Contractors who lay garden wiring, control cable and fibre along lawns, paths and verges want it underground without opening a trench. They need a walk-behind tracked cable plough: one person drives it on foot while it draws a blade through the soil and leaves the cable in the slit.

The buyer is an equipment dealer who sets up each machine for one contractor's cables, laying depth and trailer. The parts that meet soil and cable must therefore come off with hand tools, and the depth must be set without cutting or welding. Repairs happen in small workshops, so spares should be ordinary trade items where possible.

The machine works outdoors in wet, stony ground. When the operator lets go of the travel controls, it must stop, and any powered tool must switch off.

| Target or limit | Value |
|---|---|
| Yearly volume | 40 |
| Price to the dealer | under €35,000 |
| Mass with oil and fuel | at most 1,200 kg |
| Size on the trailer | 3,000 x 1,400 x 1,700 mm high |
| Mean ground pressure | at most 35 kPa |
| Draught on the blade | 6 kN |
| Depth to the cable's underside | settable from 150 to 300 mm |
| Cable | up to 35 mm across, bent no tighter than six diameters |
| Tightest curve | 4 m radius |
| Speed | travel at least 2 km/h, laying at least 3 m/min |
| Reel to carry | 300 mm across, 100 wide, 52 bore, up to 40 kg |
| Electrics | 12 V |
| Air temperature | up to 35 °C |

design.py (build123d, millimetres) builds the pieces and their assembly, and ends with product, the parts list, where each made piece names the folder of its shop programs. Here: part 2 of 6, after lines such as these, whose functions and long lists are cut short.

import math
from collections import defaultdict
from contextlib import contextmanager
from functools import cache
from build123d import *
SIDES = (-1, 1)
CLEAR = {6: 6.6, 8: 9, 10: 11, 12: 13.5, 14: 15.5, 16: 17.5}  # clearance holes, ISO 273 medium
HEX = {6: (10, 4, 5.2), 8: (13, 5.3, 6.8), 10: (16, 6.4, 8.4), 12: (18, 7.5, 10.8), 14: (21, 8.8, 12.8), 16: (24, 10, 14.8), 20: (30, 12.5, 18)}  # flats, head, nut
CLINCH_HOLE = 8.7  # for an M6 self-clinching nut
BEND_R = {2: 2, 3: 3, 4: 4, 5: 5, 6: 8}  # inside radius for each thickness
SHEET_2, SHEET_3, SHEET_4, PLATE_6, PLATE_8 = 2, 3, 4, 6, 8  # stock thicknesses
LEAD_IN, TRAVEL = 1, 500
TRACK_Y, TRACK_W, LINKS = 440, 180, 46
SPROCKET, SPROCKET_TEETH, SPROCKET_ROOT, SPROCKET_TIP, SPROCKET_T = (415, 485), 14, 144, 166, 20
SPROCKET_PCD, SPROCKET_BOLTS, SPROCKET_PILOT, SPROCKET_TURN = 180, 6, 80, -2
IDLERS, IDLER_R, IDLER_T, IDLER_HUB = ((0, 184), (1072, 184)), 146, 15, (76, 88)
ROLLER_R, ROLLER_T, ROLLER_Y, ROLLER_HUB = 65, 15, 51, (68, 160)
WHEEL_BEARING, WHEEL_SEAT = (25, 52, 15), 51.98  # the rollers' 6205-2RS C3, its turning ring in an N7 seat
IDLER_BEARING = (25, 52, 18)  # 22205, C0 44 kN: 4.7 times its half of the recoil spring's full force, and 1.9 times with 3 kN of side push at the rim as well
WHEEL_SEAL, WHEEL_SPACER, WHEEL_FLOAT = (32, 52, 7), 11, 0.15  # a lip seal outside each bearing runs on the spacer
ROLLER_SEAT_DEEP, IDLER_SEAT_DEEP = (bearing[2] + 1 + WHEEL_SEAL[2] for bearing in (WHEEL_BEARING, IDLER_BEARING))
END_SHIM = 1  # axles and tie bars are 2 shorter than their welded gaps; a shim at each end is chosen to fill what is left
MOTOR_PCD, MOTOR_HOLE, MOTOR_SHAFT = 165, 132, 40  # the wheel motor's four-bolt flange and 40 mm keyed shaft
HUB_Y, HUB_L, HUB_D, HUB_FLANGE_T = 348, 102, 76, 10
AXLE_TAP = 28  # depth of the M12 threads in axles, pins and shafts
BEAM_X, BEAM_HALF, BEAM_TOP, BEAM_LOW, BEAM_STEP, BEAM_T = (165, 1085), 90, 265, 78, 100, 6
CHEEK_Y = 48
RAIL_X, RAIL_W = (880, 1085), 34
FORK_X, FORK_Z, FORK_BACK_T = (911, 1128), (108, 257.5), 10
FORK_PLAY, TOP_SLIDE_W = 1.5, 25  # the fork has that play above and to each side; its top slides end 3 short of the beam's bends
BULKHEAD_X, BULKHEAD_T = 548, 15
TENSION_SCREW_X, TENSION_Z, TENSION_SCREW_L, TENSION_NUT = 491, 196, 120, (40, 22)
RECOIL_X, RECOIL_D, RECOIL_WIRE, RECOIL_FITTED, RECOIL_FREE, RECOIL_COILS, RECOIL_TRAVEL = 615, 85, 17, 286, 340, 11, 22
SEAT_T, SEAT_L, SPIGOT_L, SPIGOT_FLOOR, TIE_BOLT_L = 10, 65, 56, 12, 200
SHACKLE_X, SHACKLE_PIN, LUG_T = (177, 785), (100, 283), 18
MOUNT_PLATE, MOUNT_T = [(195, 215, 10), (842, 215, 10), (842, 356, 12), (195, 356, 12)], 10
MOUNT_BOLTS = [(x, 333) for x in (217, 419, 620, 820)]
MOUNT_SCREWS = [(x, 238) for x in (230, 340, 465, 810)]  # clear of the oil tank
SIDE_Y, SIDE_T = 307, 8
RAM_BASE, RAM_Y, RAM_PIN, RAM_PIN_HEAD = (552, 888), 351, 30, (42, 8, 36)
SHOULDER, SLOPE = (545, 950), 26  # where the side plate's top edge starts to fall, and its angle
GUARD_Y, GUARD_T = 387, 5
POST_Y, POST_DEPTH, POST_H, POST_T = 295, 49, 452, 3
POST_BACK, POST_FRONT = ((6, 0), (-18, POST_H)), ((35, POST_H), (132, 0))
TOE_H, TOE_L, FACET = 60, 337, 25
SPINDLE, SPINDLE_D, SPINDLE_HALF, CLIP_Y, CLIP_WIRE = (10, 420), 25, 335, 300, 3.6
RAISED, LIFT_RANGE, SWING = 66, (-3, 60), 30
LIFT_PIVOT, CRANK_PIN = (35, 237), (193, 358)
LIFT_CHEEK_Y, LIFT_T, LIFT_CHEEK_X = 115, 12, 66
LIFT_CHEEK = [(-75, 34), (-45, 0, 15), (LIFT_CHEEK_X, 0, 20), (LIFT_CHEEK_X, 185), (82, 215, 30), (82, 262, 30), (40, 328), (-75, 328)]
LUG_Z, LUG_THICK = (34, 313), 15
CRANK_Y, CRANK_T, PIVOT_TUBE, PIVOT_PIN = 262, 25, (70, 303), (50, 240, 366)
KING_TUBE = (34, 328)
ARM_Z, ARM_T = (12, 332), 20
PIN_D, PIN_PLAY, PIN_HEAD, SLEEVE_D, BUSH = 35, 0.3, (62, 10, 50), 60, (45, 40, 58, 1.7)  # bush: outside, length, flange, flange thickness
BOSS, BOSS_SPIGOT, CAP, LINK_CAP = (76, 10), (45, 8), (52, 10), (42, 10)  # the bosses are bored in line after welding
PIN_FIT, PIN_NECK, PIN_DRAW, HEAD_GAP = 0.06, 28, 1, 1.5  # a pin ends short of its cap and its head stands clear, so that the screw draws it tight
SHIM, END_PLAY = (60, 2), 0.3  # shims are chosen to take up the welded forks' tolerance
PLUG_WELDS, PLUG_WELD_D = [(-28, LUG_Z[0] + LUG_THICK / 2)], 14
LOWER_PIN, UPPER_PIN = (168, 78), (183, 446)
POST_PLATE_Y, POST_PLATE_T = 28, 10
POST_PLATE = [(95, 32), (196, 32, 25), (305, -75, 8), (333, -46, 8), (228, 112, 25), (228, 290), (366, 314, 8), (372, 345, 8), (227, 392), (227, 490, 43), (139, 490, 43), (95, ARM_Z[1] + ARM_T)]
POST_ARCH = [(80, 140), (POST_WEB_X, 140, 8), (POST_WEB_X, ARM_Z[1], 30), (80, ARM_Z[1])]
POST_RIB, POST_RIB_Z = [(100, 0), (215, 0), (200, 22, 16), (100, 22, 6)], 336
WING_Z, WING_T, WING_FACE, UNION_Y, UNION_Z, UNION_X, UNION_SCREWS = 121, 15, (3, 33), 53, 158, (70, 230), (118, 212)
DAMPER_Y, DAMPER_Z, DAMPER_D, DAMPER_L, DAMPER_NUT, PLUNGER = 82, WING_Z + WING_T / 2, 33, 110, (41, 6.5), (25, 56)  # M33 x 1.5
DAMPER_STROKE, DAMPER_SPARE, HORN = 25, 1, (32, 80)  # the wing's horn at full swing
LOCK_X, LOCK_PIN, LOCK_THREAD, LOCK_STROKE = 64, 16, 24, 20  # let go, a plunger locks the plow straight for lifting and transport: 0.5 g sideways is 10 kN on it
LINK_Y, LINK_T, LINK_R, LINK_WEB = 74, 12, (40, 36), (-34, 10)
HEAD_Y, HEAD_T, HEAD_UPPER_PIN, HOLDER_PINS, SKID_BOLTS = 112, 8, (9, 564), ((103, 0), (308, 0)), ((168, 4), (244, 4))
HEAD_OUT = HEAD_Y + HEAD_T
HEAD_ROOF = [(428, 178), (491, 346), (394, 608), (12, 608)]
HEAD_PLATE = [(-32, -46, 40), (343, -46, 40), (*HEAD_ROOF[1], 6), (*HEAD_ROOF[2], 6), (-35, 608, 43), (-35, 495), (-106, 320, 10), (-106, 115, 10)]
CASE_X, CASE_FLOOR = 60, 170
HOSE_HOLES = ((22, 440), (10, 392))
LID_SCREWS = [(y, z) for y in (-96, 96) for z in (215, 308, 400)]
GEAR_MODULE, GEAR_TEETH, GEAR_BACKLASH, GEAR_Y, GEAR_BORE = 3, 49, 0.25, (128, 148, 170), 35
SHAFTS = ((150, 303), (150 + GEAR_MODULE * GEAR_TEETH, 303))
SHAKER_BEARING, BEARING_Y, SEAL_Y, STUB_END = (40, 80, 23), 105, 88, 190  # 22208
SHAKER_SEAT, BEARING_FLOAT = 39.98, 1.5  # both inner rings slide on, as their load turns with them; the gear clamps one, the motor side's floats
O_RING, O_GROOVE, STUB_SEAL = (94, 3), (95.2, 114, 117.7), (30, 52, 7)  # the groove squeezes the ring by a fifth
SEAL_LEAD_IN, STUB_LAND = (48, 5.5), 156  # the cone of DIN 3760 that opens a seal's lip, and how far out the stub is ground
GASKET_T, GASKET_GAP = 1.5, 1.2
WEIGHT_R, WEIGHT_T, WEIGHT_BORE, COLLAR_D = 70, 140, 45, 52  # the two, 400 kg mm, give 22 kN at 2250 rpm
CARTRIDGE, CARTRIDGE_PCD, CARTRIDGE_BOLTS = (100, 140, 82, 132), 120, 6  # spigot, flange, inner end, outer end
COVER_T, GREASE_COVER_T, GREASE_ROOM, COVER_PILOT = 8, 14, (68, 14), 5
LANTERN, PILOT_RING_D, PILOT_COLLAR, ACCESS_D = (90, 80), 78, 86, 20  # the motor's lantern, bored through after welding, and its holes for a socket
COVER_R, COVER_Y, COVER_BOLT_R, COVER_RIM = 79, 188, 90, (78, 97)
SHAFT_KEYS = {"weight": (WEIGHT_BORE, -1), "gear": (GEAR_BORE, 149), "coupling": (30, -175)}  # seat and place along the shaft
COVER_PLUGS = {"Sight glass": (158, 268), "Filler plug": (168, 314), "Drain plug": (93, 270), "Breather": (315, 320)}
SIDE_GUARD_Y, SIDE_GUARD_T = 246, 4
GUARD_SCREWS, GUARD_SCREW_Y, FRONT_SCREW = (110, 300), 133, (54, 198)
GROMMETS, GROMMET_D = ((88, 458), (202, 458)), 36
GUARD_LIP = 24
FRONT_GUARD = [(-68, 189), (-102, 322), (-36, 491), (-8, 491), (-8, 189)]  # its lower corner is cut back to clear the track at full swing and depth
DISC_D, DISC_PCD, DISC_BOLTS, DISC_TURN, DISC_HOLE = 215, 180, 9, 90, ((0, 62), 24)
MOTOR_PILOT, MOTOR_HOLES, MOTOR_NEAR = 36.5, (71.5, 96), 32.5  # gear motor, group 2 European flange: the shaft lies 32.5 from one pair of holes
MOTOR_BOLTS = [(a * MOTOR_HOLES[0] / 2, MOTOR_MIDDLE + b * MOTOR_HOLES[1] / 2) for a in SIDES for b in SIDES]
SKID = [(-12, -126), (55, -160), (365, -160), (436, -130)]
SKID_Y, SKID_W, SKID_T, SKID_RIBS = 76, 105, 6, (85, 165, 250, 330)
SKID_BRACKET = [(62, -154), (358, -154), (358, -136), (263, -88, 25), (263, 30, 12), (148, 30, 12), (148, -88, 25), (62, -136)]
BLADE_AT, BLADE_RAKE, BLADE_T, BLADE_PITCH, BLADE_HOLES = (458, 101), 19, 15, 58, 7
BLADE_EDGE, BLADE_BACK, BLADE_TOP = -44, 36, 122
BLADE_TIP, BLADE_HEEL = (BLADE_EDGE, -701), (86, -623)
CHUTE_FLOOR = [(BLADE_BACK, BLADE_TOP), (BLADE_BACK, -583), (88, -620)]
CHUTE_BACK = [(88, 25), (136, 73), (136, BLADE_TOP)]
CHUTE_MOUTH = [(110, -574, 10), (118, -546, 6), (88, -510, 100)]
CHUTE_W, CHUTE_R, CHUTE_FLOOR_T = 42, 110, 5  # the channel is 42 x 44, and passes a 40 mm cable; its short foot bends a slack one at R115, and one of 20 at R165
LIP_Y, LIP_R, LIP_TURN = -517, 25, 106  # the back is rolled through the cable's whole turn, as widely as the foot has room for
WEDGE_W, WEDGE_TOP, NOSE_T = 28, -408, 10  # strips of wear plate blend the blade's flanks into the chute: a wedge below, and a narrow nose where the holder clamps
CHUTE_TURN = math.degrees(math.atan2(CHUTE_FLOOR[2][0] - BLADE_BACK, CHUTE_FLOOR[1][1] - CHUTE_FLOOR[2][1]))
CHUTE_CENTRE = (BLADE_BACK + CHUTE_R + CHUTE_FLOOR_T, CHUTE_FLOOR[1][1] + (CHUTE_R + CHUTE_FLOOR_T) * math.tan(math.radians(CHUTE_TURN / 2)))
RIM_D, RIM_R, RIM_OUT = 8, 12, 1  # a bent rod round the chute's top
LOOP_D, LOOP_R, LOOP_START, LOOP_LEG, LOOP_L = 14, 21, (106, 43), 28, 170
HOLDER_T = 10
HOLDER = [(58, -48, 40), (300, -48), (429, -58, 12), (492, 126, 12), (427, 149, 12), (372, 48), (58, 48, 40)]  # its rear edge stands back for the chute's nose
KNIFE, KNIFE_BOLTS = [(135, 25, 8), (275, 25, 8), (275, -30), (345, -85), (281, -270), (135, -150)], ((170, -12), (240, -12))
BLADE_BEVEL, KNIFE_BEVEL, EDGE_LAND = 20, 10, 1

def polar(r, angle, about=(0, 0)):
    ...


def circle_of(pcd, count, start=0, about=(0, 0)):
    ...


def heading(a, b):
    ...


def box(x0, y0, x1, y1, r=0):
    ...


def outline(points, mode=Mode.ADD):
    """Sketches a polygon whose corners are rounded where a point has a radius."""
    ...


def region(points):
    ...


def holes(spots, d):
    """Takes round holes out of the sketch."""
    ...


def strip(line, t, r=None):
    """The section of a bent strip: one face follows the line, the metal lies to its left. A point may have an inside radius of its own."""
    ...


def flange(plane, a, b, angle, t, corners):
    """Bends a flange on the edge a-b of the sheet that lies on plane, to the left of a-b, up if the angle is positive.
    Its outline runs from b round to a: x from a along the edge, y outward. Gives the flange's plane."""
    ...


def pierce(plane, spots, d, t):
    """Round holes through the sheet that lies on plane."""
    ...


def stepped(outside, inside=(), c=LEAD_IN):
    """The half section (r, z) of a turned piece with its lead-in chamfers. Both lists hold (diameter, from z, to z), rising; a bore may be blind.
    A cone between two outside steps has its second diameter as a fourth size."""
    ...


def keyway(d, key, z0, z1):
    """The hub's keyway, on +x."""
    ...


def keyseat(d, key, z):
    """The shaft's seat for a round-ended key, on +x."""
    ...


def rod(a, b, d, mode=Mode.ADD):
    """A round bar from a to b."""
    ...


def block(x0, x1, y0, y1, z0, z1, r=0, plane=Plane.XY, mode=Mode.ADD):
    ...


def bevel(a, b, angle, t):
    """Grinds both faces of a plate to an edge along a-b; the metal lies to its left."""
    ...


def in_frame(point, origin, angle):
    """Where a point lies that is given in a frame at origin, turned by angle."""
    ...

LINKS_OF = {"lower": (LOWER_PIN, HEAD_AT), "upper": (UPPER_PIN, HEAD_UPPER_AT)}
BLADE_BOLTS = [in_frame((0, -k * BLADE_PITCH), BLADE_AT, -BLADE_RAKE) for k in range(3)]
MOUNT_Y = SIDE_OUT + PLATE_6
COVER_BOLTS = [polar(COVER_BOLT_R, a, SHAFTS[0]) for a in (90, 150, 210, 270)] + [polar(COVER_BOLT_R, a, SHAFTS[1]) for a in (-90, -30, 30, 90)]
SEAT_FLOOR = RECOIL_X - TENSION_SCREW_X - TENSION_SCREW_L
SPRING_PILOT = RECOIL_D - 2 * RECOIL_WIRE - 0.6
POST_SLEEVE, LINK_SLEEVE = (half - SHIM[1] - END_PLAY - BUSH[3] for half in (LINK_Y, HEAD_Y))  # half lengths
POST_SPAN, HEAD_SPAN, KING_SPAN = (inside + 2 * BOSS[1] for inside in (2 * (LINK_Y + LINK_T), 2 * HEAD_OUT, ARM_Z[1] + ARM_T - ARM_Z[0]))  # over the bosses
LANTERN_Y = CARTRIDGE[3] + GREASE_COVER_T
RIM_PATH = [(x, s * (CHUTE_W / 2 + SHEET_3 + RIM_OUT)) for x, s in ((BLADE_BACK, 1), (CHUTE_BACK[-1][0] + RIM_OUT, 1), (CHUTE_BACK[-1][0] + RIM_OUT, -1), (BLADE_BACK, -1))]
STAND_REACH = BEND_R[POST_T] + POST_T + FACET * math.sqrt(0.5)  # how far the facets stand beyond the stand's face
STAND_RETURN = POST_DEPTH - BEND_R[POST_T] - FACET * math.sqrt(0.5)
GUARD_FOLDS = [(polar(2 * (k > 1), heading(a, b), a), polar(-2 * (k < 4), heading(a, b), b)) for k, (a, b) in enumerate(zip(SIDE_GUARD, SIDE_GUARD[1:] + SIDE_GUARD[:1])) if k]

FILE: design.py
def make_slide_rail():
    with BuildPart() as part:
        with BuildSketch():
            outline(box(RAIL_X[0], 0, RAIL_X[1], RAIL_W))
        extrude(amount=PLATE_8)
    return part.part


def make_bulkhead():
    half, top = BEAM_HALF - BEAM_T, BEAM_TOP - BEAM_T
    with BuildPart() as part:
        with BuildSketch():
            outline([(-half, 158), (half, 158), (half, top, 9), (-half, top, 9)])
            holes([(0, TENSION_Z)], 21)
        extrude(amount=BULKHEAD_T)
    return part.part


def make_tension_nut():
    d, long = TENSION_NUT
    with BuildPart() as part:
        with BuildSketch(Plane.XZ):
            outline(stepped([(d, 0, long)], [(20, 0, long)]))  # M20
        revolve(axis=Axis.Z)
    return part.part


def make_shackle_lug():
    y, z = SHACKLE_PIN
    with BuildPart() as part:
        with BuildSketch():
            outline([(45, BEAM_TOP), (y + 18, BEAM_TOP, 17), (y + 18, z + 18, 17), (y - 12, z + 18, 17), (45, BEAM_TOP + 6)])
            holes([SHACKLE_PIN], 17)
        extrude(amount=LUG_T)
    return part.part


def make_beam_gusset():
    face = TRACK_Y - MOUNT_Y - MOUNT_T
    with BuildPart() as part:
        with BuildSketch():
            outline([(face, 215), (face, 315), (face - 8, 315), (55, BEAM_TOP + 6), (55, BEAM_TOP), (BEAM_HALF, BEAM_TOP), (BEAM_HALF, 175), (BEAM_HALF + 6, 175)])
        extrude(amount=PLATE_8)
    return part.part


def make_mount_plate():
    with BuildPart() as part:
        with BuildSketch():
            outline(MOUNT_PLATE)
            holes(MOUNT_BOLTS, CLEAR[16])
            holes(MOUNT_SCREWS, 10)  # M10
        extrude(amount=MOUNT_T)
    return part.part


def make_tie_bar():
    end = BEAM_HALF - BEAM_T - END_SHIM
    with BuildPart() as part:
        with BuildSketch(Plane.XZ):
            outline(stepped([(27, -end, end)], [(16, -end, AXLE_TAP - end), (16, end - AXLE_TAP, end)]))  # M16 ends
        revolve(axis=Axis.Z)
    return part.part


def make_fork_cheek():
    with BuildPart() as part:
        with BuildSketch():
            outline(box(FORK_X[0], FORK_Z[0] + PLATE_8, FORK_X[1], FORK_Z[1] - PLATE_8))
            holes(IDLERS[1:], CLEAR[12])
        extrude(amount=PLATE_8)
    return part.part


def slide(wide):
    extrude(region([(FORK_X[0], 0), (FORK_X[1], 0), (FORK_X[1], wide, 5), (FORK_X[0], wide)]), amount=PLATE_8, dir=(0, 0, 1))


def make_fork_slide():  # it lies on the rail, and the beam's wall guides its edge
    with BuildPart() as part:
        slide(BEAM_HALF - BEAM_T - FORK_PLAY - CHEEK_Y)
    return part.part


def make_top_slide():
    with BuildPart() as part:
        slide(TOP_SLIDE_W)
    return part.part


def make_fork_post():
    with BuildPart() as part:
        with BuildSketch():
            outline(box(CHEEK_Y + PLATE_8, FORK_Z[0] + PLATE_8, BEAM_HALF, FORK_Z[1] - PLATE_8))
        extrude(amount=PLATE_8)
    return part.part


def make_fork_back():
    half = BEAM_HALF - BEAM_T - FORK_PLAY
    with BuildPart() as part:
        with BuildSketch():
            outline([(-half, FORK_Z[0]), (half, FORK_Z[0]), (half, FORK_Z[1], 9), (-half, FORK_Z[1], 9)])
            holes([(0, TENSION_Z)], SPRING_PILOT + 0.4)
        extrude(amount=FORK_BACK_T)
    return part.part


def make_spring_seat():  # the tension screw bears in its socket
    with BuildPart() as part:
        with BuildSketch(Plane.XZ):
            outline(stepped([(SPRING_PILOT, -SEAT_L, 0), (RECOIL_D, 0, SEAT_T)], [(16, -SEAT_L, 32 - SEAT_L), (21, SEAT_FLOOR, SEAT_T)]))  # M16
        revolve(axis=Axis.Z)
    return part.part


def make_spring_spigot():  # the tie bolt's head lies on its floor, and lifts off it when the idler gives way
    floor, end = SPIGOT_FLOOR - SPIGOT_L, FORK_BACK_T + 6
    with BuildPart() as part:
        with BuildSketch(Plane.XZ):
            outline(stepped([(SPRING_PILOT, -SPIGOT_L, FORK_BACK_T), (60, FORK_BACK_T, end)], [(CLEAR[16], -SPIGOT_L, floor), (35, floor, end)]))
        revolve(axis=Axis.Z)
    return part.part


def make_recoil_spring():
    with BuildPart() as part:
        with BuildSketch():
            Circle(RECOIL_D / 2)
            Circle(RECOIL_D / 2 - RECOIL_WIRE, mode=Mode.SUBTRACT)
        extrude(amount=RECOIL_FITTED)
    return part.part


def bearing_bores(width, deep):
    return [(WHEEL_SEAT, -width / 2, deep - width / 2), (44, deep - width / 2, width / 2 - deep), (WHEEL_SEAT, width / 2 - deep, width / 2)]


def make_roller_hub():
    d, width = ROLLER_HUB
    with BuildPart() as part:
        with BuildSketch(Plane.XZ):
            outline(stepped([(d, -width / 2, width / 2)], bearing_bores(width, ROLLER_SEAT_DEEP)))
        revolve(axis=Axis.Z)
    return part.part


def make_roller_disc():
    with BuildPart() as part:
        with BuildSketch():
            Circle(ROLLER_R)
            holes([(0, 0)], ROLLER_HUB[0] + 0.4)
        extrude(amount=ROLLER_T)
    return part.part


def make_idler_hub():
    d, width = IDLER_HUB
    with BuildPart() as part:
        with BuildSketch(Plane.XZ):
            outline(stepped([(d, -width / 2, width / 2)], bearing_bores(width, IDLER_SEAT_DEEP)))
        revolve(axis=Axis.Z)
    return part.part


def make_idler_disc():
    with BuildPart() as part:
        with BuildSketch():
            Circle(IDLER_R)
            holes([(0, 0)], IDLER_HUB[0] + 0.4)
            for a in range(0, 360, 72):
                outline([(*polar(64, a - 15), 8), (*polar(120, a - 25), 10), (*polar(128, a), 100), (*polar(120, a + 25), 10), (*polar(64, a + 15), 8)], Mode.SUBTRACT)
        extrude(amount=IDLER_T)
    return part.part


def axle_section(width, deep, bearing):
    """The inner rings slide on, and float between the shoulders and the spacers, which are pressed on flush with the ends."""
    bore, ring = bearing[0] - 0.02, width / 2 - deep
    end, seat = ring + bearing[2] + WHEEL_SPACER, ring - WHEEL_FLOAT
    return stepped([(bore, -end, -seat), (31, -seat, seat), (bore, seat, end)], [(12, -end, AXLE_TAP - end), (12, end - AXLE_TAP, end)])  # M12 ends


def make_roller_axle():
    with BuildPart() as part:
        with BuildSketch(Plane.XZ):
            outline(axle_section(ROLLER_HUB[1], ROLLER_SEAT_DEEP, WHEEL_BEARING))
        revolve(axis=Axis.Z)
    return part.part


def make_idler_axle():
    with BuildPart() as part:
        with BuildSketch(Plane.XZ):
            outline(axle_section(IDLER_HUB[1], IDLER_SEAT_DEEP, IDLER_BEARING))
        revolve(axis=Axis.Z)
    return part.part


def make_wheel_spacer():
    with BuildPart() as part:
        with BuildSketch(Plane.XZ):
            outline(stepped([(WHEEL_SEAL[0], WHEEL_FLOAT, WHEEL_SPACER)], [(WHEEL_BEARING[0] - 0.07, WHEEL_FLOAT, WHEEL_SPACER)], 0.5))
        revolve(axis=Axis.Z)
    return part.part


def make_sprocket():
    with BuildPart() as part:
        with BuildSketch() as sketch:
            Circle(SPROCKET_ROOT)
            for k in range(SPROCKET_TEETH):
                tooth = [(SPROCKET_ROOT - 6, -19, 0), (SPROCKET_TIP, -9, 4), (SPROCKET_TIP, 9, 4), (SPROCKET_ROOT - 6, 19, 0)]
                outline([(*in_frame(p[:2], (0, 0), 360 * (k + 0.5) / SPROCKET_TEETH), p[2]) for p in tooth])
            fillet([v for v in sketch.vertices() if abs(math.hypot(v.X, v.Y) - SPROCKET_ROOT) < 0.01 and abs(v.Y) > 1], 3)
            for k in range(SPROCKET_BOLTS):
                window = [(84, -17), (116, -28), (116, 28), (84, 17)]
                outline([(*in_frame(p, (0, 0), 360 * (k + 0.5) / SPROCKET_BOLTS), 6) for p in window], Mode.SUBTRACT)
            holes([(0, 0)], SPROCKET_PILOT + 0.4)
            holes(circle_of(SPROCKET_PCD, SPROCKET_BOLTS), CLEAR[12])
        extrude(amount=SPROCKET_T)
    return part.part


def make_sprocket_hub():
    face = HUB_L - SPROCKET_T
    with BuildPart() as part:
        with BuildSketch(Plane.XZ):
            outline(stepped([(HUB_D, 0, face), (SPROCKET_PILOT, face, HUB_L)], [(MOTOR_SHAFT, 0, face), (56, face, HUB_L)]))
        revolve(axis=Axis.Z)
        keyway(MOTOR_SHAFT, "sprocket", 0, face)
    return part.part


def make_hub_flange():
    with BuildPart() as part:
        with BuildSketch():
            Circle(SPROCKET_PCD / 2 + 17)
            holes([(0, 0)], HUB_D + 0.4)
            holes(circle_of(SPROCKET_PCD, SPROCKET_BOLTS), CLEAR[12])
        extrude(amount=HUB_FLANGE_T)
    return part.part


def make_end_washer():
    with BuildPart() as part:
        with BuildSketch():
            Circle(25)
            holes([(0, 0)], CLEAR[12])
        extrude(amount=PLATE_6)
    return part.part


# ---------------------------------------------------------------- reel stand
def facets(edge, first, last):
    """The 45 degree facet and the return flange on an edge of the stand's face; first and last say how far each is cut back at its two ends."""
    length = math.dist(*edge)
    a, b = (first[0], FACET), (length - last[0], FACET)
    facet = flange(Plane.XY, *edge, -45, POST_T, [b, a])
    flange(facet, a, b, -45, POST_T, [(b[0] - a[0] - last[1], STAND_RETURN), (first[1], STAND_RETURN)])


def make_left_stand_post():
    deep = POST_DEPTH - BEND_R[POST_T]
    with BuildPart() as part:
        with BuildSketch():
            outline([(POST_BACK[0][0], 0.4), POST_BACK[1], (POST_FRONT[0][0] + 0.2, POST_H - 1), POST_FRONT[1]])
            holes([SPINDLE], SPINDLE_D + 0.6)
        extrude(amount=POST_T)
        back = ((POST_BACK[0][0], 0.4), POST_BACK[1])
        flange(Plane.XY, *back, -90, POST_T, [(math.dist(*back), deep), (0, deep)])
        facets(((POST_FRONT[0][0] + 0.2, POST_H - 1), POST_FRONT[1]), (4.2, 0), (0, 0))
    return part.part


def make_right_stand_post():
    with BuildPart() as part:
        mirror(make_left_stand_post(), Plane.XY)
    return part.part


def make_left_stand_toe():
    lean = (POST_FRONT[1][0] - POST_FRONT[0][0]) / POST_H
    start, end = POST_FRONT[1][0] + 6.6, TOE_L - TOE_H * math.tan(math.radians(SLOPE)) - 2.2
    top = ((start - lean * TOE_H, TOE_H), (end, TOE_H))
    with BuildPart() as part:
        with BuildSketch():
            outline([(start, 0), *top, (TOE_L, 0)])
        extrude(amount=POST_T)
        facets(top, (13.6, 0), (9.6, 0))
    return part.part


def make_right_stand_toe():
    with BuildPart() as part:
        mirror(make_left_stand_toe(), Plane.XY)
    return part.part


def make_stand_plate():
    lean, high = (POST_FRONT[1][0] - POST_FRONT[0][0]) / POST_H, TOE_H + STAND_REACH
    front = POST_FRONT[1][0] + STAND_REACH * math.hypot(1, lean)
    with BuildPart() as part:
        with BuildSketch():
            outline([(0, 0), (TOE_L, 0), (TOE_L - high * math.tan(math.radians(SLOPE)), high), (front - lean * high, high), (front - lean * POST_H, POST_H), (POST_BACK[1][0] - 6, POST_H)])
            holes([SPINDLE], SPINDLE_D + 0.6)
        extrude(amount=POST_T)
    return part.part


def make_stand_foot():
    with BuildPart() as part:
        with BuildSketch():
            Rectangle(44, POST_DEPTH)
            holes([(0, 0)], 8)  # M8
        extrude(amount=PLATE_8)
    return part.part


def cap_outline(long):
    return [(0, -POST_DEPTH - POST_T), (long, -POST_DEPTH - POST_T), (long, POST_T - STAND_REACH + 2), (long - STAND_REACH + 2, POST_T), (0, POST_T)]


def make_post_cap():
    with BuildPart() as part:
        with BuildSketch():
            outline(cap_outline(POST_FRONT[0][0] - POST_BACK[1][0] + 6 + STAND_REACH))
        extrude(amount=POST_T)
    return part.part


def make_toe_cap():
    with BuildPart() as part:
        with BuildSketch():
            outline(cap_outline((TOE_H + STAND_REACH) / math.cos(math.radians(SLOPE))))
        extrude(amount=POST_T)
    return part.part


def make_spindle():
    with BuildPart() as part:
        Cylinder(SPINDLE_D / 2, 2 * SPINDLE_HALF)
        for s in SIDES:
            rod((-SPINDLE_D, 0, s * CLIP_Y), (SPINDLE_D, 0, s * CLIP_Y), 4, Mode.SUBTRACT)
    return part.part


# ---------------------------------------------------------------- lift frame
def make_lift_cheek():
    with BuildPart() as part:
        with BuildSketch():
            outline(LIFT_CHEEK)
            holes([LIFT_PIVOT], 50.4)
            holes(PLUG_WELDS, PLUG_WELD_D)
        extrude(amount=LIFT_T)
    return part.part


def lug_outline(nose, r):
    back = LIFT_CHEEK[0][0]
    outline([(back, -LIFT_CHEEK_Y), (25, -LIFT_CHEEK_Y), (nose, -30, r), (nose, 30, r), (25, LIFT_CHEEK_Y), (back, LIFT_CHEEK_Y)])
    holes([(0, 0)], SLEEVE_D + 0.4)


def make_lift_lug():
    with BuildPart() as part:
        with BuildSketch():
            lug_outline(52, 30)
        extrude(amount=LUG_THICK)
    return part.part


def make_lock_lug():  # the swing lock's pin rides on its nose until it finds the hole
    with BuildPart() as part:
        with BuildSketch():
            lug_outline(LOCK_X + 22, 50)
            holes([(LOCK_X, 0)], LOCK_PIN + 0.6)
        extrude(amount=LUG_THICK)
    return part.part


def make_lift_back():
    with BuildPart() as part:
        with BuildSketch():
            outline(box(-LIFT_CHEEK_Y, LUG_Z[0] + LUG_THICK, LIFT_CHEEK_Y, LUG_Z[1]))
            outline(box(-92, 162, 92, 285, 30), Mode.SUBTRACT)  # the shaker's hoses
            holes([(s * DAMPER_Y, DAMPER_Z) for s in SIDES], DAMPER_D + 0.5)
        extrude(amount=PLATE_8)
    return part.part


def make_lift_rib():  # it ties the two pivot tubes together
    with BuildPart() as part:
        with BuildSketch():
            outline(box(LIFT_CHEEK[0][0] + PLATE_8, -LIFT_CHEEK_Y, 52, LIFT_CHEEK_Y))
            holes([(0, 0)], SLEEVE_D + 0.4)
        extrude(amount=PLATE_8)
    return part.part


def sleeve(length):
    """A seat for a bush at each end; a nipple greases both through the room between them."""
    bore, deep = BUSH[0], BUSH[1]
    section = stepped([(SLEEVE_D, -length / 2, length / 2)], [(bore, -length / 2, deep - length / 2), (40, deep - length / 2, length / 2 - deep), (bore, length / 2 - deep, length / 2)])
    revolve(Plane.XZ * region(section), Axis.Z)
    rod((0, 0, 0), (-SLEEVE_D, 0, 0), 6, Mode.SUBTRACT)  # M6


def make_king_tube():
    with BuildPart() as part:
        sleeve(KING_TUBE[1] - KING_TUBE[0])
    return part.part


def make_pivot_tube():
    (d, end), (pin, floor, _), cheek = PIVOT_TUBE, PIVOT_PIN, LIFT_CHEEK_Y + LIFT_T
    with BuildPart() as part:
        with BuildSketch(Plane.XZ):
            outline(stepped([(50, LIFT_CHEEK_Y, cheek), (d, cheek, end)], [(16, floor - 40, floor), (pin, floor, end)]))  # M16
        revolve(axis=Axis.Z)
    return part.part


def make_pivot_pin():
    d, z0, z1 = PIVOT_PIN
    with BuildPart() as part:
        with BuildSketch(Plane.XZ):
            outline(stepped([(d - 0.02, z0, z1)], [(CLEAR[16], z0, z1)]))
        revolve(axis=Axis.Z)
    return part.part


def make_pivot_washer():
    with BuildPart() as part:
        with BuildSketch():
            Circle(29)
            holes([(0, 0)], CLEAR[16])
        extrude(amount=PLATE_6)
    return part.part


def make_crank():
    reach = math.dist(LIFT_PIVOT, CRANK_PIN)
    with BuildPart() as part:
        with BuildSketch():
            outline([(-56, -60, 55), (reach + 40, -36, 36), (reach + 40, 36, 36), (-56, 60, 55)])
            holes([(0, 0)], PIVOT_TUBE[0] + 0.4)
            holes([(reach, 0)], 36.4)
        extrude(amount=CRANK_T)
    return part.part


def make_crank_gusset():
    r, inner = PIVOT_TUBE[0] / 2, LIFT_CHEEK_Y + LIFT_T
    with BuildPart() as part:
        with BuildSketch():
            outline([(r, inner + 4), (r, CRANK_Y), (152, CRANK_Y), (152, 168, 10), (r + 22, inner + 4)])
        extrude(amount=PLATE_8)
    return part.part


def make_crank_pin():
    shoulder, end = RAM_Y - 13, RAM_Y + 13
    with BuildPart() as part:
        with BuildSketch(Plane.XZ):
            outline(stepped([(36, CRANK_Y, CRANK_Y + CRANK_T), (52, CRANK_Y + CRANK_T, shoulder), (RAM_PIN - 0.06, shoulder, end)], [(12, end - AXLE_TAP, end)]))  # M12
        revolve(axis=Axis.Z)
    return part.part


def pin_section(length, d=PIN_D, head=PIN_HEAD):
    """A plain pin from under its head, with M12 in its end."""
    return stepped([(d - PIN_FIT, -length, 0), (head[0], 0, head[1])], [(12, -length, AXLE_TAP - length)])


def head_flats(head=PIN_HEAD):
    for s in SIDES:
        block(-head[0], head[0], *sorted((s * head[2] / 2, s * head[0])), 0, head[1], mode=Mode.SUBTRACT)


def locked_steps(span):
    """A pin from under its head. Its cap draws its shoulder against the lock boss, so that it is fast in the fork and yet can't pinch it."""
    end, shoulder, d = PIN_DRAW - HEAD_GAP - span, BOSS[1] + BOSS_SPIGOT[1] - HEAD_GAP - span, PIN_D - PIN_FIT
    return [(PIN_NECK - PIN_FIT, end, shoulder), (d - 1, shoulder, shoulder + 0.5, d), (d, shoulder + 0.5, 0), (PIN_HEAD[0], 0, PIN_HEAD[1])]


def locked_pin(span):
    """M12 in its end for the cap, and in its head for a puller."""
    steps = locked_steps(span)
    end, top = steps[0][1], PIN_HEAD[1]
    revolve(Plane.XZ * region(stepped(steps, [(12, end, end + AXLE_TAP), (12, top - AXLE_TAP, top)])), Axis.Z)
    head_flats()


def make_king_pin():
    with BuildPart() as part:
        locked_pin(KING_SPAN)
    return part.part


def make_post_pin():
    with BuildPart() as part:
        locked_pin(POST_SPAN)
    return part.part


def make_head_pin():
    with BuildPart() as part:
        locked_pin(HEAD_SPAN)
    return part.part


def make_holder_pin():  # its cap clamps head plates, shims and holder into one
    with BuildPart() as part:
        with BuildSketch(Plane.XZ):
            outline(pin_section(HEAD_SPAN - PIN_DRAW))
        revolve(axis=Axis.Z)
    return part.part


def make_ram_pin():
    with BuildPart() as part:
        with BuildSketch(Plane.XZ):
            outline(pin_section(GUARD_Y + GUARD_T - SIDE_Y + 16, RAM_PIN, RAM_PIN_HEAD))
        revolve(axis=Axis.Z)
        head_flats(RAM_PIN_HEAD)
    return part.part


def cap_section(d, t):
    """Countersunk for ISO 10642 M12."""
    return [(CLEAR[12] / 2, 0), (d / 2 - LEAD_IN, 0), (d / 2, LEAD_IN), (d / 2, t - LEAD_IN), (d / 2 - LEAD_IN, t), (13.45, t), (CLEAR[12] / 2, t - 13.45 + CLEAR[12] / 2)]


def make_pin_cap():
    with BuildPart() as part:
        with BuildSketch(Plane.XZ):
            outline(cap_section(*CAP))
        revolve(axis=Axis.Z)
    return part.part


def make_link_cap():
    with BuildPart() as part:
        with BuildSketch(Plane.XZ):
            outline(cap_section(*LINK_CAP))
        revolve(axis=Axis.Z)
    return part.part


def boss_section(bore):
    """Its spigot stands in the plate, and doubles the pin's land."""
    (d, t), (spigot, deep) = BOSS, BOSS_SPIGOT
    return stepped([(spigot, -deep, 0), (d, 0, t)], [(bore, -deep, t)], 0.5)


def make_pin_boss():
    with BuildPart() as part:
        with BuildSketch(Plane.XZ):
            outline(boss_section(PIN_D))
        revolve(axis=Axis.Z)
    return part.part


def make_lock_boss():
    with BuildPart() as part:
        with BuildSketch(Plane.XZ):
            outline(boss_section(PIN_NECK))
        revolve(axis=Axis.Z)
    return part.part


def make_bush():
    d, length, rim, t = BUSH
    with BuildPart() as part:
        with BuildSketch(Plane.XZ):
            outline(stepped([(d + 0.05, t - length, 0), (rim, 0, t)], [(PIN_D + 0.06, t - length, t)], 0.5))
        revolve(axis=Axis.Z)
    return part.part


# ---------------------------------------------------------------- swing post and links
def make_post_plate():
    with BuildPart() as part:
        with BuildSketch():
            outline(POST_PLATE)
            outline(POST_ARCH, Mode.SUBTRACT)
            holes([LOWER_PIN, UPPER_PIN], SLEEVE_D + 0.4)
        extrude(amount=POST_PLATE_T)
    return part.part

def make_post_web():
    with BuildPart() as part:
        with BuildSketch():
            outline(box(-POST_PLATE_Y, ARM_Z[0] + ARM_T, POST_PLATE_Y, ARM_Z[1]))
        extrude(amount=POST_PLATE_T)
    return part.part


def make_lower_arm():
    with BuildPart() as part:
        with BuildSketch():
            outline([(-50, -50, 50), (182, -50, 10), (182, 50, 10), (-50, 50, 50)])
            holes([(0, 0)], BOSS_SPIGOT[0] + 0.4)
        extrude(amount=ARM_T)
    return part.part


def make_upper_arm():
    x, y = POST_PLATE[0][0], POST_PLATE_Y
    with BuildPart() as part:
        with BuildSketch():
            outline([(-50, -50, 50), (x, -50), (x, -y), (190, -y), (190, y), (x, y), (x, 50), (-50, 50, 50)])
            holes([(0, 0)], BOSS_SPIGOT[0] + 0.4)
            holes([(LOCK_X, 0)], LOCK_THREAD)  # M24 x 2
        extrude(amount=ARM_T)
    return part.part


def make_arm_rib():
    with BuildPart() as part:
        with BuildSketch():
            outline([(46, -18, 17), (180, -18, 6), (180, 18, 6), (46, 18, 17)])
        extrude(amount=LIFT_T)
    return part.part


def make_stop_wing():  # its round horn presses the shock absorber in; at full swing its nose lies flat on the lift cheek's inner face
    inner, outer = POST_PLATE_Y + POST_PLATE_T, UNION_Y + 10
    heel, toe = (in_frame((LIFT_CHEEK_X - back, LIFT_CHEEK_Y - 0.1), (0, 0), -SWING) for back in WING_FACE)
    with BuildPart() as part:
        with BuildSketch():
            outline([(95, inner), (228, inner), (228, outer + 3, 8), (136, outer + 3, 6), (130, outer, 6), (heel[0] + 3, outer, 2), heel, (*toe, 3), (*in_frame(HORN, (0, 0), -SWING), 10)])
            holes([(x, UNION_Y) for x in UNION_SCREWS], CLEAR[8])
        extrude(amount=WING_T)
    return part.part


def make_post_rib():
    with BuildPart() as part:
        with BuildSketch():
            outline(POST_RIB)
        extrude(amount=LINK_T)
    return part.part


def make_buffer_seat():
    with BuildPart() as part:
        with BuildSketch():
            outline(box(-30, -POST_PLATE_Y, 30, POST_PLATE_Y))
            holes([(0, 0)], 10)  # M10
        extrude(amount=POST_PLATE_T)
    return part.part


def make_post_sleeve():
    with BuildPart() as part:
        sleeve(2 * POST_SLEEVE)
    return part.part


def make_link_sleeve():
    with BuildPart() as part:
        sleeve(2 * LINK_SLEEVE)
    return part.part


def link_outline(link, far):
    length, near = math.dist(*LINKS_OF[link]), LINK_R[0]
    outline([(-near, -near, near - 1), (length + far, -far, far - 1), (length + far, far, far - 1), (-near, near, near - 1)])
    holes([(0, 0)], BOSS_SPIGOT[0] + 0.4)
    holes([(length, 0)], SLEEVE_D + 0.4)


def make_lower_link_arm():
    with BuildPart() as part:
        with BuildSketch():
            link_outline("lower", LINK_R[0] + 2)
        extrude(amount=LINK_T)
    return part.part


def make_upper_link_arm():
    with BuildPart() as part:
        with BuildSketch():
            link_outline("upper", LINK_R[1] + 2)
        extrude(amount=LINK_T)
    return part.part


def make_lower_link_web():
    with BuildPart() as part:
        with BuildSketch():
            outline(box(76, -LINK_Y, math.dist(*LINKS_OF["lower"]) - 36, LINK_Y))
        extrude(amount=LINK_WEB[1])
    return part.part


def make_upper_link_web():
    with BuildPart() as part:
        with BuildSketch():
            outline(box(62, -LINK_Y, math.dist(*LINKS_OF["upper"]) - 36, LINK_Y))
        extrude(amount=LINK_WEB[1])
    return part.part


# ---------------------------------------------------------------- shaker head
def head_plate_outline():
    outline(HEAD_PLATE)
    holes([(0, 0), HEAD_UPPER_PIN, *HOLDER_PINS], BOSS_SPIGOT[0] + 0.4)
    holes(SKID_BOLTS, CLEAR[16])
    holes(SHAFTS, CARTRIDGE[0])  # bored in line after welding
    holes([p for at in SHAFTS for p in circle_of(CARTRIDGE_PCD, CARTRIDGE_BOLTS, 30, at)], 8)  # M8


def ease_bores(edges):
    """The lead-in for the cartridges and their O-rings."""
    chamfer([edge for edge in edges.filter_by(GeomType.CIRCLE) if abs(2 * edge.radius - CARTRIDGE[0]) < 0.01], LEAD_IN)


def make_left_head_plate():
    with BuildPart() as part:
        with BuildSketch():
            head_plate_outline()
            holes(HOSE_HOLES, GROMMET_D)
        extrude(amount=HEAD_T)
        ease_bores(part.edges().group_by(Axis.Z)[-1])
    return part.part


def make_right_head_plate():
    with BuildPart() as part:
        with BuildSketch():
            head_plate_outline()
            holes(COVER_BOLTS, 6)  # M6
        extrude(amount=HEAD_T)
        ease_bores(part.edges().group_by(Axis.Z)[0])
    return part.part


def make_head_roof():
    with BuildPart() as part:
        with BuildSketch(Plane.XZ):
            outline(strip(HEAD_ROOF, SHEET_3))
        extrude(amount=HEAD_Y, both=True)
    return part.part


def make_case_wall():
    with BuildPart() as part:
        with BuildSketch(Plane.XZ):
            outline(strip([(CASE_X, HEAD_ROOF[-1][1] - SHEET_3), (CASE_X, CASE_FLOOR + 4), (HEAD_ROOF[0][0] - 3, CASE_FLOOR + 4)], SHEET_4))
        extrude(amount=HEAD_Y, both=True)
        block(-78, 78, 215, 400, CASE_X, CASE_X + SHEET_4, 15, Plane.YZ, Mode.SUBTRACT)  # the weights go in here
        pierce(Plane.YZ.offset(CASE_X), LID_SCREWS, CLINCH_HOLE, SHEET_4)
    return part.part


def make_case_lid():
    with BuildPart() as part:
        with BuildSketch():
            outline(box(-106, 198, 106, 417, 10))
            holes(LID_SCREWS, CLEAR[6])
        extrude(amount=SHEET_3)
    return part.part


def make_hose_angle():
    with BuildPart() as part:
        with BuildSketch(Plane.YZ):
            outline(strip([(-32, 0), (0, 32), (32, 0)], SHEET_3))
        extrude(amount=112)
    return part.part


def make_guard_rail():
    with BuildPart() as part:
        with BuildSketch():
            outline(box(90, HEAD_OUT, 325, HEAD_OUT + 26))
            holes([(x, GUARD_SCREW_Y) for x in GUARD_SCREWS], 8)  # M8
        extrude(amount=PLATE_8)
    return part.part


def side_guard_walls():
    """The walls and the two rear facets of a side guard, on its face."""
    t, deep = SIDE_GUARD_T, SIDE_GUARD_Y - HEAD_OUT - BEND_R[SIDE_GUARD_T] - 0.5
    a, b, c, d = GUARD_FOLDS
    top = flange(Plane.XY, *a, -90, t, [(math.dist(*a) + 80, deep), (0, deep)])
    flange(Plane.XY, *b, -56, t, [(math.dist(*b) + 30, 145), (28, 145)])
    flange(Plane.XY, *c, -56, t, [(math.dist(*c) - 28, 145), (-30, 145)])
    low = flange(Plane.XY, *d, -90, t, [(math.dist(*d), deep), (0, deep)])
    for wall, x_of in ((top, lambda x: x - a[0][0]), (low, lambda x: d[0][0] - x)):
        pierce(wall, [(x_of(x), SIDE_GUARD_Y - BEND_R[t] - GUARD_SCREW_Y) for x in GUARD_SCREWS], CLEAR[8], t)
        pierce(wall, [(x_of(FRONT_SCREW[0]), SIDE_GUARD_Y - BEND_R[t] - FRONT_SCREW[1])], CLEAR[8], t)


def make_left_side_guard():
    with BuildPart() as part:
        with BuildSketch():
            outline([p for fold in GUARD_FOLDS for p in fold])
            holes(SHAFTS[:1], DISC_PCD - 22)  # it clears the tips of the motor's screws
            holes(circle_of(DISC_PCD, DISC_BOLTS, DISC_TURN, SHAFTS[0]), 12)  # wide, so that the guard doesn't steer the motor
            holes(GROMMETS, GROMMET_D)
        extrude(amount=SIDE_GUARD_T)
        side_guard_walls()
    return part.part


def make_right_side_guard():
    x, z = SHAFTS[0][0] + 10, SHAFTS[0][1]
    with BuildPart() as part:
        with BuildSketch():
            outline([p for fold in GUARD_FOLDS for p in fold])
            holes([(x, z)], 66)
            holes([(x + dx, z + dz) for dx in (-43, 43) for dz in (-33, 68)], CLEAR[8])
            holes([(gx + 19, gz) for gx, gz in GROMMETS], GROMMET_D)
        extrude(amount=SIDE_GUARD_T)
        side_guard_walls()
        mirror(about=Plane.XY, mode=Mode.REPLACE)
    return part.part


def make_left_front_guard():
    (x0, z0), knee, top_a, top_b, (x1, _) = FRONT_GUARD
    deep, ear = SIDE_GUARD_Y + 1 - HEAD_OUT - BEND_R[SHEET_3] - 2, FRONT_SCREW[0] + 20 - x1
    screw = SIDE_GUARD_Y + 1 - BEND_R[SHEET_3] - FRONT_SCREW[1]
    with BuildPart() as part:
        with BuildSketch():
            outline([(x0, z0 + 2), knee, top_a, top_b, (x1, z0), (x0 + 2, z0)])
        extrude(amount=SHEET_3)
        flange(Plane.XY, (x0, z0 + 2), knee, -90, SHEET_3, [(math.dist((x0, z0 + 2), knee), GUARD_LIP), (0, GUARD_LIP)])  # cut back for the frame's nose at full swing and depth
        wide = x1 - top_a[0]
        top = flange(Plane.XY, top_a, top_b, -90, SHEET_3, [(wide, 12), (wide + ear, 12, 8), (wide + ear, 80, 8), (0, 80, 8)])
        low = flange(Plane.XY, (x1, z0), (x0 + 2, z0), -90, SHEET_3, [(x1 - x0 - 2, deep), (-ear + 30, deep), (-ear, 80, 8), (-ear, 12, 8), (0, 12)])
        pierce(top, [(FRONT_SCREW[0] - top_a[0], screw)], CLEAR[8], SHEET_3)
        pierce(low, [(x1 - FRONT_SCREW[0], screw)], CLEAR[8], SHEET_3)
    return part.part


def make_right_front_guard():
    with BuildPart() as part:
        mirror(make_left_front_guard(), Plane.XY)
    return part.part


def make_lantern_tube():  # it carries the motor on the bearing's own housing, and shuts the coupling in
    with BuildPart() as part:
        with BuildSketch(Plane.XZ):
            outline(stepped([(LANTERN[0], LANTERN_Y, SIDE_GUARD_Y)], [(LANTERN[1], LANTERN_Y, SIDE_GUARD_Y)], 0.5))
        revolve(axis=Axis.Z)
    return part.part


def make_lantern_foot():
    with BuildPart() as part:
        with BuildSketch():
            Circle(CARTRIDGE[1] / 2)
            holes([(0, 0)], LANTERN[0] + 0.4)
            holes(circle_of(CARTRIDGE_PCD, CARTRIDGE_BOLTS, 30), CLEAR[8])
        extrude(amount=PLATE_8)
    return part.part


def make_motor_ring():
    with BuildPart() as part:
        with BuildSketch():
            Circle(DISC_PCD / 2 + 14)
            holes([(0, 0)], LANTERN[0] + 0.4)
            holes(circle_of(CARTRIDGE_PCD, CARTRIDGE_BOLTS, 30), ACCESS_D)
            holes(circle_of(DISC_PCD, DISC_BOLTS, DISC_TURN), 8)  # M8
        extrude(amount=PLATE_8)
    return part.part


def make_pilot_ring():  # it centres the motor's pilot in the lantern
    face = SIDE_GUARD_Y + SIDE_GUARD_T
    z0, z1 = SIDE_GUARD_Y - 8, face + PLATE_8 - 0.2
    with BuildPart() as part:
        with BuildSketch(Plane.XZ):
            outline(stepped([(LANTERN[1] - 0.04, z0, SIDE_GUARD_Y), (PILOT_COLLAR, SIDE_GUARD_Y, face - 0.2), (PILOT_RING_D, face - 0.2, z1)], [(70, z0, face), (MOTOR_PILOT, face, z1)], 0.5))
        revolve(axis=Axis.Z)
    return part.part


def make_motor_disc():
    with BuildPart() as part:
        with BuildSketch():
            Circle(DISC_D / 2)
            holes([(0, 0)], PILOT_RING_D + 0.4)
            holes(circle_of(DISC_PCD, DISC_BOLTS, DISC_TURN), CLEAR[8])
            holes(MOTOR_BOLTS, 8)  # M8
            holes(DISC_HOLE[:1], DISC_HOLE[1])
        extrude(amount=PLATE_8)
    return part.part


def shaft_steps():
    wide, half, (tip, cone), collar = SHAKER_BEARING[2], WEIGHT_T / 2, SEAL_LEAD_IN, BEARING_FLOAT - BEARING_Y
    return [(SHAKER_SEAT, -BEARING_Y - wide - 2, collar), (tip, collar, collar + cone, COLLAR_D), (COLLAR_D, collar + cone, -half), (WEIGHT_BORE - 0.02, -half, half - 1),
            (SHAKER_SEAT, half - 1, GEAR_Y[0] - 1), (GEAR_BORE - 0.02, GEAR_Y[0] - 1, GEAR_Y[2] - 1)]


def make_drive_shaft():
    end = GEAR_Y[2] - 1
    with BuildPart() as part:
        with BuildSketch(Plane.XZ):
            outline(stepped([(STUB_SEAL[0] - 0.02, -STUB_END, shaft_steps()[0][1]), *shaft_steps()], [(12, end - AXLE_TAP, end)]))  # M12
        revolve(axis=Axis.Z)
        for key, (d, z) in SHAFT_KEYS.items():
            keyseat(d, key, z)
    return part.part


def make_driven_shaft():
    end = GEAR_Y[2] - 1
    with BuildPart() as part:
        with BuildSketch(Plane.XZ):
            outline(stepped(shaft_steps(), [(12, end - AXLE_TAP, end)]))  # M12
        revolve(axis=Axis.Z)
        for key in ("weight", "gear"):
            keyseat(SHAFT_KEYS[key][0], key, SHAFT_KEYS[key][1])
    return part.part


def make_weight():  # its heavy side and its keyway lie on +x
    out = WEIGHT_R + 5
    with BuildPart() as part:
        with BuildSketch():
            Circle(WEIGHT_R)
            outline([(0, out), (0, 40, 6), (-40, 40, 34), (-40, -40, 34), (0, -40, 6), (0, -out), (out, -out), (out, out)], Mode.INTERSECT)
            holes([(0, 0)], WEIGHT_BORE)
        extrude(amount=WEIGHT_T)
        chamfer([edge for edge in part.edges().filter_by(GeomType.CIRCLE) if edge.is_closed], LEAD_IN)
        keyway(WEIGHT_BORE, "weight", 0, WEIGHT_T)
    return part.part


def make_shaft_spacer():  # the gear side's seal runs on it
    (tip, cone), z0, z1, bore = SEAL_LEAD_IN, WEIGHT_T / 2, BEARING_Y, SHAKER_SEAT + 0.07
    with BuildPart() as part:
        with BuildSketch(Plane.XZ):
            outline([(bore / 2, z0 + LEAD_IN), (bore / 2 + LEAD_IN, z0), (COLLAR_D / 2 - LEAD_IN, z0), (COLLAR_D / 2, z0 + LEAD_IN), (COLLAR_D / 2, z1 - cone), (tip / 2, z1), (bore / 2 + LEAD_IN, z1), (bore / 2, z1 - LEAD_IN)])
        revolve(axis=Axis.Z)
    return part.part


def make_bearing_cartridge():
    spigot, rim, z0, z1 = CARTRIDGE
    with BuildPart() as part:
        with BuildSketch(Plane.XZ):
            outline(stepped([(spigot - 0.1, z0, HEAD_OUT), (rim, HEAD_OUT, z1)], [(COLLAR_D + 4, z0, SEAL_Y), (72, SEAL_Y, BEARING_Y), (SHAKER_BEARING[1] - 0.04, BEARING_Y, z1)]))
            outline(box(O_GROOVE[0] / 2, O_GROOVE[1], spigot, O_GROOVE[2]), Mode.SUBTRACT)
        revolve(axis=Axis.Z)
        pierce(Plane.XY.offset(HEAD_OUT), circle_of(CARTRIDGE_PCD, CARTRIDGE_BOLTS, 30), CLEAR[8], z1 - HEAD_OUT)
    return part.part


def cover(t, bores, pilot=()):
    """It holds a bearing's outer ring in the cartridge."""
    z0, z1 = BEARING_Y + SHAKER_BEARING[2], CARTRIDGE[3]
    revolve(Plane.XZ * region(stepped([(SHAKER_BEARING[1] - 0.1, z0, z1), (CARTRIDGE[1], z1, z1 + t), *pilot], [(d, z0 + a, z0 + b) for d, a, b in bores], 0.5)), Axis.Z)
    pierce(Plane.XY.offset(z1), circle_of(CARTRIDGE_PCD, CARTRIDGE_BOLTS, 30), CLEAR[8], t)


def grease_way():
    """From an M6 nipple on the rim to the room before the bearing; spent grease leaves past the inner seal's lip."""
    rim, z = CARTRIDGE[1] / 2, CARTRIDGE[3] + GREASE_COVER_T / 2
    rod((-rim, 0, z), (0, 0, z), 5, Mode.SUBTRACT)
    rod((-rim, 0, z), (9 - rim, 0, z), 6, Mode.SUBTRACT)


def make_bearing_cover():  # open, so that the gears' oil splashes the bearing
    with BuildPart() as part:
        cover(COVER_T, [(GREASE_ROOM[0], 0, COVER_T + 4)])
    return part.part


def make_seal_cover():  # its pilot centres the motor's lantern
    (room, deep), end = GREASE_ROOM, GREASE_COVER_T + 4 + COVER_PILOT
    with BuildPart() as part:
        cover(GREASE_COVER_T, [(room, 0, deep), (40, deep, end - STUB_SEAL[2]), (STUB_SEAL[1], end - STUB_SEAL[2], end)], [(LANTERN[1] - 0.04, LANTERN_Y, LANTERN_Y + COVER_PILOT)])
        grease_way()
    return part.part


def make_blind_cover():
    with BuildPart() as part:
        cover(GREASE_COVER_T, [(GREASE_ROOM[0], 0, GREASE_ROOM[1])])
        grease_way()
    return part.part


def gear_blank():
    z0, z1, z2 = GEAR_Y
    return [(GEAR_BORE / 2 + LEAD_IN, z0), (24, z0), (25, z0 + 1), (25, z1 - 1), (26, z1), (GEAR_MODULE * (GEAR_TEETH / 2 + 1), z1), (GEAR_MODULE * (GEAR_TEETH / 2 + 1), z2),
            (GEAR_BORE / 2 + LEAD_IN, z2), (GEAR_BORE / 2, z2 - LEAD_IN), (GEAR_BORE / 2, z0 + LEAD_IN)]


def make_timing_gear():
    pitch, pressure = GEAR_MODULE * GEAR_TEETH / 2, math.radians(20)
    involute = lambda a: math.tan(a) - a
    half_gap = lambda r: math.degrees((math.pi * GEAR_MODULE / 2 + GEAR_BACKLASH) / (2 * pitch) - involute(pressure) + involute(math.acos(pitch * math.cos(pressure) / r)))
    radii = [pitch + GEAR_MODULE * k for k in (-1.25, -0.8, -0.2, 0.4, 1.1)]
    with BuildPart() as part:
        with BuildSketch(Plane.XZ):
            outline(gear_blank())
        revolve(axis=Axis.Z)
        with BuildSketch(Plane.XY.offset(GEAR_Y[1])):
            with BuildLine():
                flanks = [Spline(*[polar(r, s * half_gap(r)) for r in radii]) for s in SIDES]
                Line(flanks[0] @ 0, flanks[1] @ 0)
                Line(flanks[0] @ 1, flanks[1] @ 1)
            gap = make_face(mode=Mode.PRIVATE)
            for k in range(GEAR_TEETH):
                add(gap.rotate(Axis.Z, 360 * (k + 0.5) / GEAR_TEETH))
        extrude(amount=GEAR_Y[2] - GEAR_Y[1], mode=Mode.SUBTRACT)
        keyway(GEAR_BORE, "gear", GEAR_Y[0], GEAR_Y[2])
    return part.part


def oval(r):
    (x0, z), (x1, _) = SHAFTS
    return box(x0 - r, z - r, x1 + r, z + r, r)


def make_cover_flange():
    with BuildPart() as part:
        with BuildSketch():
            outline(oval(COVER_RIM[1]))
            outline(oval(COVER_RIM[0]), Mode.SUBTRACT)
            holes(COVER_BOLTS, CLEAR[6])
        extrude(amount=SHEET_4)
    return part.part


def make_cover_gasket():
    with BuildPart() as part:
        with BuildSketch():
            outline(oval(COVER_RIM[1]))
            outline(oval(COVER_RIM[0]), Mode.SUBTRACT)
            holes(COVER_BOLTS, CLEAR[6])
        extrude(amount=GASKET_T)
    return part.part


def make_cover_band():
    reach = (SHAFTS[1][0] - SHAFTS[0][0]) / 2
    with BuildPart() as part:
        with BuildSketch():
            for r, mode in ((COVER_R + SHEET_2, Mode.ADD), (COVER_R, Mode.SUBTRACT)):
                outline([(-reach, -r), (r, -r, r), (r, r, r), (-reach, r)], mode)
        extrude(amount=COVER_Y - HEAD_OUT - GASKET_GAP - SHEET_4)
    return part.part


def make_cover_lid():
    with BuildPart() as part:
        with BuildSketch():
            outline(oval(COVER_R + SHEET_2))
            holes(COVER_PLUGS.values(), 16)  # M16 x 1.5
        extrude(amount=PLATE_6)
    return part.part


# ---------------------------------------------------------------- blade and skids
def make_skid():
    nose, a, b, tail = SKID
    rise = [180 - heading(a, nose), heading(b, tail)]
    back = [(BEND_R[SKID_T] + SKID_T) * math.tan(math.radians(angle / 2)) for angle in rise]
    x0, x1 = a[0] + back[0], b[0] - back[1]
    half = SKID_W / 2
    with BuildPart() as part:
        with BuildSketch():
            outline(box(x0, -half, x1, half))
        extrude(amount=SKID_T)
        for edge, angle, long in ((((x0, -half), (x0, half)), rise[0], math.dist(a, nose)), (((x1, half), (x1, -half)), rise[1], math.dist(b, tail))):
            flange(Plane.XY, *edge, angle, SKID_T, [(SKID_W, long, 16), (0, long, 16)])
    return part.part


def make_skid_bracket():
    with BuildPart() as part:
        with BuildSketch():
            outline(SKID_BRACKET)
            holes(SKID_BOLTS, CLEAR[16])
        extrude(amount=PLATE_8)
    return part.part


def make_skid_rib():
    with BuildPart() as part:
        with BuildSketch():
            outline([(0, 0), (44, 0), (44, 5), (5, 30), (0, 30)])
        extrude(amount=SKID_T)
    return part.part


def make_holder_plate():
    with BuildPart() as part:
        with BuildSketch():
            outline(HOLDER)
            holes(HOLDER_PINS, PIN_D + 1)
            holes([*BLADE_BOLTS, *KNIFE_BOLTS], CLEAR[16])
        extrude(amount=HOLDER_T)
    return part.part


def make_holder_sleeve():
    length = HEAD_Y - SHIM[1] - BLADE_T / 2 - HOLDER_T
    with BuildPart() as part:
        with BuildSketch(Plane.XZ):
            outline(stepped([(SLEEVE_D, 0, length)], [(PIN_D, 0, length)]))
        revolve(axis=Axis.Z)
    return part.part


def make_blade():
    top, knee, heel = CHUTE_FLOOR
    with BuildPart() as part:
        with BuildSketch():
            outline([BLADE_TIP, BLADE_HEEL, heel, (*knee, CHUTE_R + CHUTE_FLOOR_T), top, (BLADE_EDGE, BLADE_TOP, 15)])
            holes([(0, -k * BLADE_PITCH) for k in range(BLADE_HOLES)], CLEAR[16])
        extrude(amount=BLADE_T)
        bevel((BLADE_EDGE, BLADE_TOP), BLADE_TIP, BLADE_BEVEL, BLADE_T)
    return part.part


def make_sod_knife():
    with BuildPart() as part:
        with BuildSketch():
            outline(KNIFE)
            holes(KNIFE_BOLTS, CLEAR[16])
        extrude(amount=BLADE_T)
        bevel(KNIFE[-1], KNIFE[-2], KNIFE_BEVEL, BLADE_T)
    return part.part


def make_chute_floor():
    with BuildPart() as part:
        with BuildSketch():
            outline(strip(CHUTE_FLOOR, CHUTE_FLOOR_T, CHUTE_R))
        extrude(amount=CHUTE_W / 2, both=True)
    return part.part


def make_chute_back():
    reach = LIP_R * math.tan(math.radians(LIP_TURN / 2))
    knee = (CHUTE_BACK[0][0], LIP_Y - reach)
    with BuildPart() as part:
        with BuildSketch():
            outline(strip([polar(reach, LIP_TURN - 90, knee), (*knee, LIP_R), *CHUTE_BACK], SHEET_3))
        extrude(amount=CHUTE_W / 2, both=True)
    return part.part


def make_chute_side():
    top, knee, heel = CHUTE_FLOOR
    with BuildPart() as part:
        with BuildSketch():
            outline([top, (*knee, CHUTE_R + CHUTE_FLOOR_T), heel, *CHUTE_MOUTH, *CHUTE_BACK])
        extrude(amount=SHEET_3)
    return part.part


def ramp(back, wide, t):
    """The section of a strip that is ground from a land up to its whole thickness at its back."""
    return region([(back - wide, 0), (back, 0), (back, t), (back - EDGE_LAND, t), (back - wide, EDGE_LAND)])


def make_left_chute_wedge():
    section = Plane.XZ.offset(-CHUTE_CENTRE[1]) * ramp(BLADE_BACK, WEDGE_W, BLADE_T)
    with BuildPart() as part:
        extrude(section, amount=WEDGE_TOP - CHUTE_CENTRE[1], dir=(0, 1, 0))
        revolve(section, Axis((*CHUTE_CENTRE, 0), (0, 0, 1)), CHUTE_TURN)
        split(bisect_by=Plane(origin=BLADE_HEEL, z_dir=polar(1, heading(BLADE_TIP, BLADE_HEEL) + 90)))  # flush with the blade's sole
    return part.part


def make_right_chute_wedge():
    with BuildPart() as part:
        mirror(make_left_chute_wedge(), Plane.XY)
    return part.part


def make_chute_nose():  # it lies on the chute's front, with its thick edge on the blade
    with BuildPart() as part:
        extrude(Plane.XZ * ramp(0, BLADE_T, NOSE_T), amount=(BLADE_TOP - WEDGE_TOP) / 2, both=True)
    return part.part


def make_chute_rim():
    with BuildPart() as part:
        with BuildLine() as path:
            FilletPolyline(*RIM_PATH, radius=RIM_R)
        with BuildSketch(Plane(origin=RIM_PATH[0], z_dir=(1, 0, 0))):
            Circle(RIM_D / 2)
        sweep(path=path.line)
    return part.part


def make_cable_loop():
    a = polar(LOOP_LEG, -45, LOOP_START)
    b = polar(LOOP_R, 0, polar(LOOP_R, -135, a))
    c = (b[0], b[1] - LOOP_L)
    d = (c[0] - LOOP_R, c[1] - LOOP_R)
    with BuildPart() as part:
        with BuildLine() as path:
            Line(LOOP_START, a)
            RadiusArc(a, b, LOOP_R)
            Line(b, c)
            RadiusArc(c, d, LOOP_R)
            Line(d, (CHUTE_BACK[0][0], d[1]))
        with BuildSketch(Plane(origin=LOOP_START, z_dir=(1, -1, 0))):
            Circle(LOOP_D / 2)
        sweep(path=path.line)
    return part.part


# ---------------------------------------------------------------- bought: standard parts
def hexagon(flats, z0, z1):
    corner = flats / math.sqrt(3)
    extrude(Plane.XY.offset(z0) * region(circle_of(2 * corner, 6)), amount=z1 - z0, dir=(0, 0, 1))
    ease = 0.8 * (corner - flats / 2)
    for z, s in ((z0, 1), (z1, -1)):
        revolve(Plane.XZ * region([(flats / 2, z), (corner + 0.1, z), (corner + 0.1, z + s * ease)]), Axis.Z, mode=Mode.SUBTRACT)


def make_bolt(d, length):
    with BuildPart() as part:
        hexagon(HEX[d][0], 0, HEX[d][1])
        rod((0, 0, 0), (0, 0, -length), d)
    return part.part


def make_rod(d, length):
    with BuildPart() as part:
        rod((0, 0, 0), (0, 0, -length), d)
    return part.part


def make_nut(d):
    with BuildPart() as part:
        hexagon(HEX[d][0], 0, HEX[d][2])
        rod((0, 0, 0), (0, 0, HEX[d][2]), d, Mode.SUBTRACT)
    return part.part
